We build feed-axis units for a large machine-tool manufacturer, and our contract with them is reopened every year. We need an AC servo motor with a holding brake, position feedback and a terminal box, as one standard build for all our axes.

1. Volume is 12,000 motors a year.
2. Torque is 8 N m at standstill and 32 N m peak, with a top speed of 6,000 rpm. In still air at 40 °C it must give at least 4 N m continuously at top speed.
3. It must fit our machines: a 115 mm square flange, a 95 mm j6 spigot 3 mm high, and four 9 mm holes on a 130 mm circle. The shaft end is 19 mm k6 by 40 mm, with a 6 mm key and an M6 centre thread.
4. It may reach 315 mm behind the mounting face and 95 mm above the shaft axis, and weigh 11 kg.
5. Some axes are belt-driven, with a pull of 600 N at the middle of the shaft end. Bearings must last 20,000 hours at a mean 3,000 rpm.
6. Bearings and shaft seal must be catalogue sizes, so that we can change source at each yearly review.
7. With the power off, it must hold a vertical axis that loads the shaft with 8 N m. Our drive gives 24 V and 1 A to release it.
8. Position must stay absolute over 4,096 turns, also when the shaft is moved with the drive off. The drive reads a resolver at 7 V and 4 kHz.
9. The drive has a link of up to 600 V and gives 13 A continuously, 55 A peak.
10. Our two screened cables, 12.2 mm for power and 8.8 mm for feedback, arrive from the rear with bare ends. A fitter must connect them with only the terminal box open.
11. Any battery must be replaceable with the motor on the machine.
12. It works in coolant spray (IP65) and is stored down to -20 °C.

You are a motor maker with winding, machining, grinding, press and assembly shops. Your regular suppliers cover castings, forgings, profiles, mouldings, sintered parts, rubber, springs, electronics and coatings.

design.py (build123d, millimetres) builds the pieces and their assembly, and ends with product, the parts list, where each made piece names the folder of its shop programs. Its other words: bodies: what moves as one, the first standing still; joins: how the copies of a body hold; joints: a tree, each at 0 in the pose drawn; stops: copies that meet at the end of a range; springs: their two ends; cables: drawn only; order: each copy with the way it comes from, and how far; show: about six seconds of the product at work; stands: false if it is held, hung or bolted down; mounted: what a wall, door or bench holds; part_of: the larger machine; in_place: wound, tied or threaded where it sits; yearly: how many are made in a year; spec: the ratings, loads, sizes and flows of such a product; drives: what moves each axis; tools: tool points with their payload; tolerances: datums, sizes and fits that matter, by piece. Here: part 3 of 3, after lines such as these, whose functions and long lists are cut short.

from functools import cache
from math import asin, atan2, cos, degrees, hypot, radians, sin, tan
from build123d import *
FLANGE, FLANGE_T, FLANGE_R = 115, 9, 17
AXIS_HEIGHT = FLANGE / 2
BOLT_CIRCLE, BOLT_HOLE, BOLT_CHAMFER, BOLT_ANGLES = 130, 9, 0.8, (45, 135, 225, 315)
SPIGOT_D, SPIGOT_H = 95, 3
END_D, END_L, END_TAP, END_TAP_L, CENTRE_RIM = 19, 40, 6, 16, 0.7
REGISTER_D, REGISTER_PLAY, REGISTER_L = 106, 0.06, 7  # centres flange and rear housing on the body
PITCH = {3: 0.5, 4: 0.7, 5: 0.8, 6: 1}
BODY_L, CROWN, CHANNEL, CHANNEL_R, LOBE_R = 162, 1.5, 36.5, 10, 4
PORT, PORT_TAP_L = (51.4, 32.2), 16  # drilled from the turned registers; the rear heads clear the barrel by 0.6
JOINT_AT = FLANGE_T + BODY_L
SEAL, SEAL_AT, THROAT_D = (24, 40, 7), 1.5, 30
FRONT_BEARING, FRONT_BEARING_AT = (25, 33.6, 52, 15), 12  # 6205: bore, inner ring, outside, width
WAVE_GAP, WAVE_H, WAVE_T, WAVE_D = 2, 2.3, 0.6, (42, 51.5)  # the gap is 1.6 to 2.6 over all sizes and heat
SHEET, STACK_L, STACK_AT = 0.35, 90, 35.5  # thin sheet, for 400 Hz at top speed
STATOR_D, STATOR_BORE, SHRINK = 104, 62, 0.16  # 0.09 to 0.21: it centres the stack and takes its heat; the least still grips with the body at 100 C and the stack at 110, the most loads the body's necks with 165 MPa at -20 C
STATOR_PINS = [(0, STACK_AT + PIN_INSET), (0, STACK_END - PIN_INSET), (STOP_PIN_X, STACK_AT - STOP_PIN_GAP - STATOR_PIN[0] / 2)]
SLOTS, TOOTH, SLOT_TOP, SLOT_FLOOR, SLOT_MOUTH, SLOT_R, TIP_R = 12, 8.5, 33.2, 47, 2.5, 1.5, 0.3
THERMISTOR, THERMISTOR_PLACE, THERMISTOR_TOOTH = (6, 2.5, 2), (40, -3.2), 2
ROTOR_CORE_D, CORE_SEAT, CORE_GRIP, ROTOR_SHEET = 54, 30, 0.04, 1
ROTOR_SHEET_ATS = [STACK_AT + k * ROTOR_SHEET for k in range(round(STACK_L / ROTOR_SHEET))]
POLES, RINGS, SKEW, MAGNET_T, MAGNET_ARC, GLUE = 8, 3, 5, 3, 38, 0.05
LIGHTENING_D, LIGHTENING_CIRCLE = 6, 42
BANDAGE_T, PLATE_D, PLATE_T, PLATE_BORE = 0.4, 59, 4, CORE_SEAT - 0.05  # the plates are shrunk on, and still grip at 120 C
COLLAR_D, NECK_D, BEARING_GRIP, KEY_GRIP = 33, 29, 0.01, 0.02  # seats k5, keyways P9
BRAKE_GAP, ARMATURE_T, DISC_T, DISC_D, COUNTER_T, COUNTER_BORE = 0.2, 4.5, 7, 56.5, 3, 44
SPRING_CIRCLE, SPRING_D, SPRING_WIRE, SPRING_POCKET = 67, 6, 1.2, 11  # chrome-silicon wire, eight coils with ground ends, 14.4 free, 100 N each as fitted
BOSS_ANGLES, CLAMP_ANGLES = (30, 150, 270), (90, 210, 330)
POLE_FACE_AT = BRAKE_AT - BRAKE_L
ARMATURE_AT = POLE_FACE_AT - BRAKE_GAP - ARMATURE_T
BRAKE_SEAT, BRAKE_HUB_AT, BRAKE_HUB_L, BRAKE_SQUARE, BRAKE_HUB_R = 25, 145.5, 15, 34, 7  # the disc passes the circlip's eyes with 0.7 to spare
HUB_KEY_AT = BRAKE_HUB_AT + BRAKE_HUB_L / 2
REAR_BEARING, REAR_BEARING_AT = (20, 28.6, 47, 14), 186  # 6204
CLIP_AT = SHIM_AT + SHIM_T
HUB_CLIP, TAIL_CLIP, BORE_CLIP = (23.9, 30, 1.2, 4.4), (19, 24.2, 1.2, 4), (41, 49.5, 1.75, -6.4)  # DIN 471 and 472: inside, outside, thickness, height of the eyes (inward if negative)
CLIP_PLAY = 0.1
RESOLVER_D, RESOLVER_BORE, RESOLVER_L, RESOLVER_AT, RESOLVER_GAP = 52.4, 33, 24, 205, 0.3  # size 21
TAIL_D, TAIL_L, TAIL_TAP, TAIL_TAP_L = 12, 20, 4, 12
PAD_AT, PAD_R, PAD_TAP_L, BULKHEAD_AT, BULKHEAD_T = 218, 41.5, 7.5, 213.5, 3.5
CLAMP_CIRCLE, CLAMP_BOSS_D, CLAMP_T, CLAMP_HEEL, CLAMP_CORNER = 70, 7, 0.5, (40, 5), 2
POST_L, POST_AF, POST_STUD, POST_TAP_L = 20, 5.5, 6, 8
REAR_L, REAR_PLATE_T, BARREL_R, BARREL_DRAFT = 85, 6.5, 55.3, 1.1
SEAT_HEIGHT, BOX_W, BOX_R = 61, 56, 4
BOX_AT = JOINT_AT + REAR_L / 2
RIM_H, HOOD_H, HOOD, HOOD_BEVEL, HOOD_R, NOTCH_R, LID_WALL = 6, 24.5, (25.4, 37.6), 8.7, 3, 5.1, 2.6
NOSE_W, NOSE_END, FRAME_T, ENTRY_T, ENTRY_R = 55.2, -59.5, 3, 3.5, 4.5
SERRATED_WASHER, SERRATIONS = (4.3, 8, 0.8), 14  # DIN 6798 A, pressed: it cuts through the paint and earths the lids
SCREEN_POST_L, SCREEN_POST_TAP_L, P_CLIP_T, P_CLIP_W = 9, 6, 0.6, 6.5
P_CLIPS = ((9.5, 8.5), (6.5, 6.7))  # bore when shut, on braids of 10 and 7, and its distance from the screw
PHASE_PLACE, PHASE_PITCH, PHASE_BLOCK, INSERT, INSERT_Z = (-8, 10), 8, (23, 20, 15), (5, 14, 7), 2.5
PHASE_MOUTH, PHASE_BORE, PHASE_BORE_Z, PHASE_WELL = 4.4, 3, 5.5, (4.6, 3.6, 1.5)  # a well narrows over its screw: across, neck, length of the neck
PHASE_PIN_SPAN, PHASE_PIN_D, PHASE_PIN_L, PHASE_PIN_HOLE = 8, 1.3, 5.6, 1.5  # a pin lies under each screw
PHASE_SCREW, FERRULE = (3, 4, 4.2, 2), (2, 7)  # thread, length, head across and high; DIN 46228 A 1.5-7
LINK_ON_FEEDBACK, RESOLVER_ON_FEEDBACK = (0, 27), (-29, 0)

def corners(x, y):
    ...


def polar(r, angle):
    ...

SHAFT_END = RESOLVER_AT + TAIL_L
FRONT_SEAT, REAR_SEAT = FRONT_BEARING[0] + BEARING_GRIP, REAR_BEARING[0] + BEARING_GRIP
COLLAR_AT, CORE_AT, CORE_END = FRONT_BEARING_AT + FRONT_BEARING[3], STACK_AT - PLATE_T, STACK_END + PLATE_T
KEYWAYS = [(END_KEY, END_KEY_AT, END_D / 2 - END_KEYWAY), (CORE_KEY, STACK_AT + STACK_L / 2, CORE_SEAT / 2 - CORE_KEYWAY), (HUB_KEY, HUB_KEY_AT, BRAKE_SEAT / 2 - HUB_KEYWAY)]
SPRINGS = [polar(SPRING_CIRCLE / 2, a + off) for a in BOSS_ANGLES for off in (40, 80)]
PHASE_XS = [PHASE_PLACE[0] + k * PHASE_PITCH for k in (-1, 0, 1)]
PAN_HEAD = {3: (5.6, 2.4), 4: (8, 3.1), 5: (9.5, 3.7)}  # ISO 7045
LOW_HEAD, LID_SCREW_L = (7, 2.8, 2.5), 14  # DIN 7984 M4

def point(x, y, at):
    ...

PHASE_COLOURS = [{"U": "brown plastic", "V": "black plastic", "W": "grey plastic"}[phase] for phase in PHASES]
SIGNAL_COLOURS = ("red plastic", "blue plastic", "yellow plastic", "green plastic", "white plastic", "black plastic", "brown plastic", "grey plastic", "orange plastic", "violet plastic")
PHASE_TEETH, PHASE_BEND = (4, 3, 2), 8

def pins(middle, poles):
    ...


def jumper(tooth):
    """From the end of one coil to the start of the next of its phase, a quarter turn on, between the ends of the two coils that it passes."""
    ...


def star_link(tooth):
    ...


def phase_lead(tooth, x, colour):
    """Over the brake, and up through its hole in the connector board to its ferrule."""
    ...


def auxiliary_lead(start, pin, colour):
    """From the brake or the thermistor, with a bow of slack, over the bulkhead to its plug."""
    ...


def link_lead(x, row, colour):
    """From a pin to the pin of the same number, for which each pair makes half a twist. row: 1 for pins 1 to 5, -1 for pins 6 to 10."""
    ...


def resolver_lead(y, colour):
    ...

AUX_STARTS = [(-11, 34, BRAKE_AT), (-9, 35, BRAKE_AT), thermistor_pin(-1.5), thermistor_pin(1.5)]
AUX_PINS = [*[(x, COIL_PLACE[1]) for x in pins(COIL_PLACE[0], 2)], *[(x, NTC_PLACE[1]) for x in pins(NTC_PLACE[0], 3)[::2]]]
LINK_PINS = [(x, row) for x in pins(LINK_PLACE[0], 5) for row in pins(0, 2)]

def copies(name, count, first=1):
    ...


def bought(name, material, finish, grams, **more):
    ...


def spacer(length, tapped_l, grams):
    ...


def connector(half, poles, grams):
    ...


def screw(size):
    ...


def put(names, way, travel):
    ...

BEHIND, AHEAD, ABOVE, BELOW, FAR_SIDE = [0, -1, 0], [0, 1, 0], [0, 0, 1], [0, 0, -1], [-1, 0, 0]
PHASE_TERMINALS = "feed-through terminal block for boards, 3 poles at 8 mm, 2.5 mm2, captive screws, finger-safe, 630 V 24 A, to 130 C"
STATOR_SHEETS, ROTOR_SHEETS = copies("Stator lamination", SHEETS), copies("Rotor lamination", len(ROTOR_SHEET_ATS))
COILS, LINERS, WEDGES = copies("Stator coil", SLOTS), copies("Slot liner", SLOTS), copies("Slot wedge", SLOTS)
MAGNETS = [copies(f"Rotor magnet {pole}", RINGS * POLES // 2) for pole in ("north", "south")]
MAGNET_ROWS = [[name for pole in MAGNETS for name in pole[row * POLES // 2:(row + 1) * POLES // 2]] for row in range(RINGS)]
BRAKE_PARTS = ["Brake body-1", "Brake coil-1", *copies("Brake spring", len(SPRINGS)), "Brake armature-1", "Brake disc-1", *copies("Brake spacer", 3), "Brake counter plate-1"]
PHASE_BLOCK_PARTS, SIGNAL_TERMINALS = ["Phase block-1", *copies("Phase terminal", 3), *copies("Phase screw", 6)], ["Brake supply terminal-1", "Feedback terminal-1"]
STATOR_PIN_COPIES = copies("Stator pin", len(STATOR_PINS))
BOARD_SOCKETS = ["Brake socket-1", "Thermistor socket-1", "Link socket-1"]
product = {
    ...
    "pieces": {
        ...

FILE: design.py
        "Counting magnet": bought("ring magnet 24 x 16 x 3, bonded NdFeB, magnetised across", "NdFeB", "dark grey plastic", 4.5),
        "Board post": spacer(POST_L, POST_TAP_L, 4.3),
        "Screen post, thread lock": spacer(SCREEN_POST_L, SCREEN_POST_TAP_L, 2),
        "Power screen clamp": bought(f"earthing P-clip for a cable's screen, {P_CLIPS[0][0]} mm, M3", "copper", "tin", 1.6),
        "Feedback screen clamp": bought(f"earthing P-clip for a cable's screen, {P_CLIPS[1][0]} mm, M3", "copper", "tin", 1.2),
        "Cell holder": bought("clip holder for a 1/2 AA cell, with spring contacts, heat-resistant nylon 46, to 145 C", "PA46", "black plastic", 1.6, flexible=True),
        "Cell pad": bought("self-adhesive soft silicone foam pad 40 x 16 x 8, to 200 C", "silicone foam", "grey rubber", 1.3),
        "Lithium cell": bought("primary lithium cell ER14250, 1/2 AA, high-temperature grade to 130 C, 3.6 V 0.8 Ah", "steel", "#6a3d9a plastic", 9),
        "Phase block": bought(PHASE_TERMINALS, "PBT-GF30 V0", "black plastic", 7),
        "Phase terminal": bought(PHASE_TERMINALS, "brass", "nickel", 3, threads=[
            {"male": False, "d": 3, "pitch": PITCH[3], "from": [0, y, INSERT[2]], "to": [0, y, PHASE_BORE_Z - INSERT_Z]} for y in (-PHASE_PIN_SPAN / 2, PHASE_PIN_SPAN / 2)]),
        "Phase screw": bought(PHASE_TERMINALS, "steel", "zinc steel", 0.4, threads=[{"male": True, "d": 3, "pitch": PITCH[3], "from": [0, 0, 0], "to": [0, 0, -PHASE_SCREW[1]]}]),
        "Phase ferrule": bought("wire end ferrule DIN 46228 A 1.5-7", "copper", "tin", 0.1),
        "Brake supply terminal": bought("screw terminal block for boards, 3.5 mm, 4 poles, 1.5 mm2, 17 A, to 125 C", "PA6-GF30 V0", "green plastic", 2),
        "Feedback terminal": bought("screw terminal block for boards, 2.54 mm, 11 poles, 0.5 mm2, 6 A, to 125 C", "PA6-GF30 V0", "green plastic", 3.3),
        "Brake socket": connector("header", 2, 0.3),
        "Brake plug": connector("crimp plug", 2, 0.2),
        "Thermistor socket": connector("header", 3, 0.35),
        "Thermistor plug": connector("crimp plug", 3, 0.25),
        "Resolver socket": connector("header", 6, 0.6),
        "Resolver plug": connector("crimp plug", 6, 0.5),
        "Link socket": connector("header", "2 x 5", 0.8),
        "Link plug": connector("crimp plug", "2 x 5", 0.7),
        "Rating plate": bought("self-adhesive polyester label 80 x 40", "PET", "#b8bcc0 plastic", 0.8),
        "Flange screw, thread lock": screw("ISO4762 M5x16"),
        "Housing screw, thread lock": screw("ISO7045 M5x20"),

        "Rear lid screw": bought(f"low head cap screw DIN 7984 M4 x {LID_SCREW_L}", "steel", "blackened steel", 1.8, threads=[
            {"male": True, "d": 4, "pitch": PITCH[4], "from": [0, 0, 0], "to": [0, 0, -LID_SCREW_L]}]),
        "Serrated washer": bought("serrated lock washer DIN 6798 A 4.3", "spring steel", "blackened steel", 0.15),
        "Box screw": screw("ISO7045 M4x14"),
        "Entry screw": screw("ISO7045 M4x14"),
        "Brake screw, thread lock": screw("ISO4762 M4x40"),
        "Tail screw, thread lock": screw("ISO4762 M4x16"),
        "Clamp screw, thread lock": {"bought": "ISO7045 M3x6"},
        "Board screw, thread lock": {"bought": "ISO7045 M3x6"},
        "Screen screw": {"bought": "ISO7045 M3x6"},
        "Earth screw": {"bought": "ISO7045 M4x10"},
        "Earth washer": {"bought": "ISO7089 M4"},
        "Earth spring washer": {"bought": "DIN137 M4"},
    },
    "bodies": {
        "stator": ["Front flange-1", "Body-1"],
        # the brake disc turns with the rotor, but floats along the hub's square
        "rotor": ["Shaft-1", "Shaft key-1", "Core key-1", *copies("Balancing plate", 2), *ROTOR_SHEETS, *MAGNETS[0], *MAGNETS[1], "Rotor bandage-1", "Front bearing inner ring-1",
                  "Rear bearing inner ring-1", "Shaft shim-1", "Shaft circlip-1", "Hub key-1", "Brake hub-1", "Hub circlip-1", "Brake disc-1", "Resolver rotor-1", "Magnet cap-1",
                  "Counting magnet-1", "Tail screw, thread lock-1"],
        "armature": ["Brake armature-1"],
    },
    "joins": [
        *[[a, b, "weld"] for a, b in zip(STATOR_SHEETS, STATOR_SHEETS[1:])],  # four laser seams along the stack
        *[[sheet, "Body-1", "press"] for sheet in STATOR_SHEETS],  # shrunk in, with the body at 180 C
        *[[pin, "Body-1", "press"] for pin in STATOR_PIN_COPIES],  # 0.03 tight, and wet with sealant
        # the impregnating resin bonds insulators, liners, coils, wedges and thermistor to all that they touch, not only to these
        ["End insulator-1", STATOR_SHEETS[0], "glue"], ["End insulator-2", STATOR_SHEETS[-1], "glue"],
        *[[coil, liner, "glue"] for coil, liner in zip(COILS, LINERS)],
        *[[coil, insulator, "glue"] for coil in COILS for insulator in copies("End insulator", 2)],
        *[[wedge, liner, "glue"] for wedge, liner in zip(WEDGES, LINERS)],
        ["Thermistor-1", COILS[THERMISTOR_TOOTH], "glue"],
        *[[name, "Shaft-1", "press"] for name in [*ROTOR_SHEETS, *copies("Balancing plate", 2), "Front bearing inner ring-1", "Rear bearing inner ring-1", "Shaft key-1", "Core key-1", "Hub key-1"]],
        # each magnet is glued to all thirty sheets under it, of which the middle one is named
        *[[magnet, ROTOR_SHEETS[(2 * row + 1) * len(ROTOR_SHEETS) // RINGS // 2], "glue"] for row in range(RINGS) for magnet in MAGNET_ROWS[row]],
        *[["Rotor bandage-1", magnet, "glue"] for magnet in MAGNETS[0] + MAGNETS[1]],
        ["Shaft seal-1", "Front flange-1", "press"], ["Counting magnet-1", "Magnet cap-1", "glue"], ["Rating plate-1", "Body-1", "glue"], ["Box gasket-1", "Box lid-1", "glue"],
        ["Cell pad-1", "Rear lid-1", "glue"],
        *[[name, "Feedback board-1", "solder"] for name in ("Cell holder-1", "Resolver socket-1", "Link socket-2")],
        *[[name, "Connector board-1", "solder"] for name in [*copies("Phase terminal", 3), *SIGNAL_TERMINALS, *BOARD_SOCKETS, "Screen wall-1"]],
        # the plugs are held by the grip of their contacts and a detent, and are pulled by hand
        *[[f"{name} plug-{k}", f"{name} socket-{k}", "press"] for name, k in (("Brake", 1), ("Thermistor", 1), ("Resolver", 1), ("Link", 1), ("Link", 2))],
        ["Lithium cell-1", "Cell holder-1", "snap"],
    ],
    "joints": [
        {"name": "shaft", "type": "hinge", "on": "stator", "moves": "rotor", "at": point(0, 0, FRONT_BEARING_AT + FRONT_BEARING[3] / 2), "axis": AHEAD},
        # without power, six springs clamp the disc between armature and counter plate
        # the bought brake's own coil pulls the armature clear, down to 21.6 V and up to 120 C; it is no axis, and is not among the drives
        {"name": "brake release", "type": "slide", "on": "stator", "moves": "armature", "at": point(0, 0, ARMATURE_AT), "axis": BEHIND, "range": [0, BRAKE_GAP]},
    ],
    "stops": [{"joint": "brake release", "at": BRAKE_GAP, "between": ["Brake armature-1", "Brake body-1"]},
              {"joint": "brake release", "at": 0, "between": ["Brake armature-1", "Brake disc-1"]}],
    "springs": [{"copy": f"Brake spring-{k + 1}", "from": ["stator", point(x, y, POLE_FACE_AT + SPRING_POCKET)], "to": ["armature", point(x, y, POLE_FACE_AT - BRAKE_GAP)]}
                for k, (x, y) in enumerate(SPRINGS)],
    "drives": [
        # 80 turns a phase give 0.77 N m/A cold and 0.71 warm: 8 N m at 11.2 A, 32 N m at 50 A, and 280 V between the phases at 6,000 rpm
        # continuous duty, on its flange in air of 40 C: 8 N m from standstill to 3,000 rpm, falling to 5 N m at 6,000 rpm; that is 190 W of loss at most, with the body at 100 C
        # 8 N m at 6,000 rpm is for short runs (250 W: it would settle at 117 C, the winding at 145 C); the drive trips when the thermistor reads 155 C
        # all twelve coils drive, and they act on the magnets under the bandage
        {"joint": "shaft", "by": ["Stator coil-1", "Rotor bandage-1"], "rated": 8, "peak": 32, "speed": 36000, "brake": True},
    ],
    "tools": [{"on": "Shaft-1", "at": point(0, 0, -END_L / 2), "payload_kg": 60}],
    # Rails, all from the drive in its cabinet, whose two cables are led in with bare ends and screwed to the terminals in the box:
    #   three phases from a link of up to 600 V, 11.2 A, 50 A peak: through the inserts of X1 - three leads of 1.5 mm2 - four coils a phase - star point
    #   earth: the cable's lug under the earth screw, on bare metal of the rear housing - serrated washers - both lids and the entry plate
    #   screens: each cable's braid in its P-clip - post - rear housing; the inner screens on the eleventh pole of X3, which the board joins to both posts and the screen wall
    #   24 V, 0.75 A from the drive's brake output: terminal X2, with its suppressor - brake plug - two leads - brake coil
    #   thermistor to the drive's trip input: X2 - thermistor plug - two leads
    #   8 V, 20 mA, data and the resolver's three pairs: terminal X3 - ten link leads, X6 to J1 pin for pin - feedback board - six leads - resolver
    #   3.6 V from the lithium cell keeps the turn counter running while the drive is off
    # The stop circuit is the drive's: it brakes the shaft, drops the 24 V and cuts the phases. So are the fuses and the current limit.
    # All leads inside are insulated for 180 C.
    # A coil's ends are drawn as leads from its head; their soldered joints are left out
    "cables": [
        *[phase_lead(*lead) for lead in zip(PHASE_TEETH, PHASE_XS, PHASE_COLOURS)],
        *[jumper(tooth) for tooth in range(2, SLOTS - 1)],
        star_link(-1), star_link(1),
        *[auxiliary_lead(*lead) for lead in zip(AUX_STARTS, AUX_PINS, SIGNAL_COLOURS)],
        *[link_lead(*pin, colour) for pin, colour in zip(LINK_PINS, SIGNAL_COLOURS)],
        *[resolver_lead(y, colour) for y, colour in zip(pins(RESOLVER_ON_FEEDBACK[1], 6), SIGNAL_COLOURS)],
    ],
    "order": [
        {"group": "wound stator", "steps": [
            {"put": STATOR_SHEETS[:1]}, *[put(sheet, BEHIND, 5) for sheet in STATOR_SHEETS[1:]],
            put("End insulator-1", AHEAD, 20), put(LINERS, BEHIND, 110), put("End insulator-2", BEHIND, 20),
            {"put": COILS, "in_place": "wound"}, put(WEDGES, BEHIND, 125), put("Thermistor-1", BEHIND, 15)]},
        {"group": "rear end", "steps": [
            {"put": ["Rear housing-1"]}, put(BRAKE_PARTS, AHEAD, 40), put(copies("Brake screw, thread lock", 3), AHEAD, 50)]},
        {"group": "rotor with rear end", "steps": [
            # the sheets are pressed on as one stack, and the rotor is balanced by drilling its plates
            {"put": ["Shaft-1"]}, put("Balancing plate-1", BEHIND, 200), put("Core key-1", ABOVE, 25),
            *[put(sheet, BEHIND, SHAFT_END + 3 - at) for sheet, at in zip(ROTOR_SHEETS, ROTOR_SHEET_ATS)],
            *[put(row, BEHIND, 200) for row in MAGNET_ROWS], put("Balancing plate-2", BEHIND, 105), {"put": ["Rotor bandage-1"], "in_place": "wound"},
            put(["Front bearing inner ring-1", "Front bearing outer ring-1"], AHEAD, 75),
            put("Hub key-1", ABOVE, 25), put("Brake hub-1", BEHIND, 90), put("Hub circlip-1", BEHIND, 75),
            # on the bench, with the brake lifted at 24 V and its disc in view, the hub's square finds the disc
            put("@rear end", BEHIND, 90), put(["Rear bearing inner ring-1", "Rear bearing outer ring-1"], BEHIND, 80),
            put(["Shaft shim-1", "Bore shim-1"], BEHIND, 65), put(["Shaft circlip-1", "Bore circlip-1"], BEHIND, 65)]},
        {"group": "feedback board", "steps": [{"put": ["Feedback board-1"]}, put(["Cell holder-1", "Resolver socket-1", "Link socket-2"], BEHIND, 20)]},
        {"group": "connector board", "steps": [
            {"put": ["Connector board-1"]}, put(PHASE_BLOCK_PARTS, ABOVE, 20), put([*SIGNAL_TERMINALS, "Screen wall-1"], ABOVE, 25), put(BOARD_SOCKETS, BELOW, 20), put("Link plug-1", BELOW, 20)]},
        {"group": "box lid", "steps": [{"put": ["Box lid-1"]}, put("Box gasket-1", BELOW, 10)]},
        # the shrinking jig lines the stack's keyway up with the pins' holes; the pins go in when the body has cooled
        {"put": ["Body-1"]}, put("@wound stator", AHEAD, 150), put(STATOR_PIN_COPIES, BELOW, 15), put("Register O-ring-2", BEHIND, 30),
        {"group": "front end", "steps": [{"put": ["Front flange-1"]}, put("Register O-ring-1", BEHIND, 30), put("Wave washer-1", BEHIND, 30)]},
        put("@front end", AHEAD, 40), put(copies("Flange screw, thread lock", 4), AHEAD, 30),
        # a mandrel in the shaft's centre hole guides the rotor through the stator; the winding's leads are drawn out through the open pocket as the housing closes
        put("@rotor with rear end", BEHIND, 230), put(copies("Housing screw, thread lock", 4), BEHIND, 110),
        # the board is lowered over the three leads, whose ferrules pass its holes
        put("@connector board", ABOVE, 30), put([*copies("Board screw, thread lock", 2, 4), *copies("Screen post, thread lock", 2)], ABOVE, 30),
        {"put": ["Brake plug-1", "Thermistor plug-1"], "path": [[0, 0, -10], [0, -40, 0]]},  # by hand, through the open rear
        {"put": copies("Phase ferrule", 3), "path": [[0, 11, 0], [0, 0, 20]]},
        put(["Earth washer-1", "Power screen clamp-1", "Feedback screen clamp-1"], ABOVE, 20), put("Earth spring washer-1", ABOVE, 20),
        put(["Earth screw-1", *copies("Screen screw", 2)], ABOVE, 25),
        put("Resolver rotor-1", BEHIND, 60),
        {"group": "resolver stator", "steps": [{"put": ["Resolver stator-1"]},
                                               *[put(f"Resolver clamp-{k + 1}", [polar(1, a)[0], 0, polar(1, a)[1]], 10) for k, a in enumerate(CLAMP_ANGLES)]]},
        put("@resolver stator", BEHIND, 60), put(copies("Clamp screw, thread lock", 3), BEHIND, 55),
        put("Magnet cap-1", BEHIND, 40), put("Counting magnet-1", BEHIND, 35), put("Tail screw, thread lock-1", BEHIND, 50),
        put(copies("Board post", 3), BEHIND, 55), put("@feedback board", BEHIND, 30), put(copies("Board screw, thread lock", 3), BEHIND, 35),
        put(["Resolver plug-1", "Link plug-2"], BEHIND, 25), put("Lithium cell-1", BEHIND, 25),
        {"group": "rear lid", "steps": [{"put": ["Rear lid-1"]}, put(["Lid O-ring-1", "Cell pad-1"], AHEAD, 15)]},
        put("@rear lid", BEHIND, 20), put(copies("Serrated washer", 4), BEHIND, 15), put(copies("Rear lid screw", 4), BEHIND, 25),
        put("@box lid", ABOVE, 30), put(copies("Serrated washer", 4, 5), ABOVE, 25), put(copies("Box screw", 4), ABOVE, 45),
        put("Seal backing-1", BEHIND, 20), put("Cable seal-1", BEHIND, 20), put("Entry frame-1", BEHIND, 15),
        {"group": "entry plate", "steps": [{"put": ["Entry plate-1"]}, put("Entry clamp-1", AHEAD, 10)]},
        put("@entry plate", BEHIND, 15), put(copies("Serrated washer", 2, 9), BEHIND, 10), put(copies("Entry screw", 2), BEHIND, 25),
        put("Shaft seal-1", AHEAD, 55), put("Shaft key-1", ABOVE, 60), put("Rating plate-1", FAR_SIDE, 10),
    ],
    "show": [
        {"move": {"brake release": BRAKE_GAP}, "seconds": 0.5},
        {"move": {"shaft": 90}, "seconds": 0.8}, {"move": {"shaft": -90}, "seconds": 1},
        {"move": {"shaft": 1080}, "seconds": 2.2}, {"move": {"shaft": 720}, "seconds": 1},
        {"move": {"brake release": 0}, "seconds": 0.5},
    ],
    "tolerances": {
        "Front flange": {"general": "ISO 2768-mK", "datums": [[*polar(BOLT_CIRCLE / 2 - 7, 45), FLANGE_T], [(REGISTER_D - REGISTER_PLAY) / 2, 0, FLANGE_T + 1]], "features": [
            {"at": [(REGISTER_D - REGISTER_PLAY) / 2, 0, FLANGE_T + 1], "size": "js7"},
            {"at": [SPIGOT_D / 2, 0, -SPIGOT_H / 2], "size": [-0.009, 0.013], "position": 0.04},  # j6
            {"at": [FRONT_BEARING[2] / 2, 0, FRONT_BEARING_AT + 5], "size": "H7", "position": 0.03, "ra": 0.8},
            {"at": [SEAL[1] / 2, 0, SEAL_AT + 3], "size": "H8", "position": 0.05},
            {"at": [WAVE_D[0] / 2, 0, FRONT_BEARING_AT - WAVE_GAP], "place": 0.05},
            *[{"at": [x, y, FLANGE_T - 1], "position": 0.2} for x, y in corners(*PORT)]]},
        "Body": {"general": "ISO 2768-mK", "datums": [[*polar(REGISTER_D / 2 + 2, 0), 0], [REGISTER_D / 2, 0, 4]], "features": [
            {"at": [REGISTER_D / 2, 0, 4], "size": "H7"},
            {"at": [STATOR_D / 2, 0, BODY_L / 2], "size": "H6", "position": 0.04},
            {"at": [(REGISTER_D - REGISTER_PLAY) / 2, 0, BODY_L + 1], "size": "js7", "position": 0.04},
            {"at": [REGISTER_D / 2 + 2, 0, BODY_L], "place": 0.1},
            *[{"at": [x, y, z], "position": 0.2} for z in (PORT_TAP_L / 2, BODY_L - PORT_TAP_L / 2) for x, y in corners(*PORT)],
            *[{"at": [x, -STATOR_D / 2 - 3, at - FLANGE_T], "size": "H7", "position": 0.1} for x, at in STATOR_PINS]]},
        "Rear housing": {"general": "ISO 2768-mK", "datums": [[*polar(REGISTER_D / 2 + 2, 0), 0], [REGISTER_D / 2, 0, 4]], "features": [
            {"at": [REGISTER_D / 2, 0, 4], "size": "H7"},
            {"at": [REAR_BEARING[2] / 2, 0, REAR_BEARING_AT + 5 - JOINT_AT], "size": "H7", "position": 0.03, "ra": 0.8},
            {"at": [RESOLVER_D / 2, 0, RESOLVER_AT + 5 - JOINT_AT], "size": "H7", "position": 0.03},
            *[{"at": [x, y, REAR_PLATE_T / 2], "position": 0.2} for x, y in corners(*PORT)],
            *[{"at": [r, 0, at - JOINT_AT], "place": 0.04} for r, at in (
                (REAR_BEARING[2] / 2 - 1, REAR_BEARING_AT), (BORE_CLIP[1] / 2 - 0.5, CLIP_AT + BORE_CLIP[2]), (RESOLVER_D / 2 - 1, RESOLVER_AT), (CLAMP_CIRCLE / 2, PAD_AT))]]},
        "Shaft": {"general": "ISO 2768-mK", "datums": [[COLLAR_D / 2 - 2, 0, COLLAR_AT], [FRONT_SEAT / 2, 0, FRONT_BEARING_AT + 5]], "features": [
            {"at": [END_D / 2, 0, -END_L / 2], "size": [0, 0.015], "position": 0.02},  # k6
            {"at": [SEAL[0] / 2, 0, SEAL_AT + 3], "size": "h9", "position": 0.02, "ra": 0.4},
            {"at": [FRONT_SEAT / 2, 0, FRONT_BEARING_AT + 5], "size": [-0.008, 0.001], "ra": 0.4},  # k5
            {"at": [(CORE_SEAT + CORE_GRIP) / 2, 0, STACK_AT + STACK_L / 2], "size": "js6", "position": 0.02},
            {"at": [BRAKE_SEAT / 2, 0, HUB_KEY_AT], "size": "h6", "position": 0.02},
            {"at": [REAR_SEAT / 2, 0, REAR_BEARING_AT + 5], "size": [-0.008, 0.001], "position": 0.02, "ra": 0.4},  # k5
            {"at": [TAIL_D / 2, 0, RESOLVER_AT + 5], "size": "h6", "position": 0.02},
            *[{"at": [side * (key[1] - KEY_GRIP) / 2, floor + 1, at], "place": 0.025} for key, at, floor in KEYWAYS for side in (-1, 1)],  # their widths are gauged to P9
            *[{"at": [r, 0, at], "place": 0.05} for r, at in (
                (BRAKE_SEAT / 2 + 1, BRAKE_HUB_AT), (HUB_CLIP[0] / 2 + 0.2, BRAKE_HUB_AT + BRAKE_HUB_L + HUB_CLIP[2] + CLIP_PLAY), (REAR_SEAT / 2 + 1, REAR_BEARING_AT),
                (TAIL_CLIP[0] / 2 + 0.2, CLIP_AT + TAIL_CLIP[2]), (TAIL_D / 2 + 2, RESOLVER_AT))]]},
        "Stator lamination": {"general": "ISO 2768-mK", "datums": [[SLOT_FLOOR, 0, 0], [STATOR_BORE / 2, 0, SHEET / 2]], "features": [
            {"at": [(STATOR_D + SHRINK) / 2, 0, SHEET / 2], "size": [-0.05, 0.05]}]},
        "Rotor lamination": {"general": "ISO 2768-mK", "datums": [[LIGHTENING_CIRCLE / 2, 0, 0], [CORE_SEAT / 2, 0, ROTOR_SHEET / 2]], "features": [
            {"at": [CORE_SEAT / 2, 0, ROTOR_SHEET / 2], "size": [-0.035, 0.03]}]},
        "Balancing plate": {"general": "ISO 2768-mK", "datums": [[PLATE_D / 2 - 5, 0, PLATE_T], [PLATE_BORE / 2, 0, PLATE_T / 2]], "features": [
            {"at": [PLATE_BORE / 2, 0, PLATE_T / 2], "size": "H7"}]},
    },
    "stands": False,
    "mounted": ["Front flange-1"],
    "part_of": "feed axis of a machine tool",
    "spec": {"size": [FLANGE, END_L + BOX_AT - NOSE_END + FRAME_T + ENTRY_T + SERRATED_WASHER[2] + PAN_HEAD[4][1], AXIS_HEIGHT + SEAT_HEIGHT + HOOD_H], "grams": 8800, "ip": 65, "rpm": 6000,
             "celsius": [-20, 100], "ambient": 100, "mates": [["Front flange-1", "PCD 130"]], "loads": [{"joint": "shaft", "newton_metres": 32}]},
}
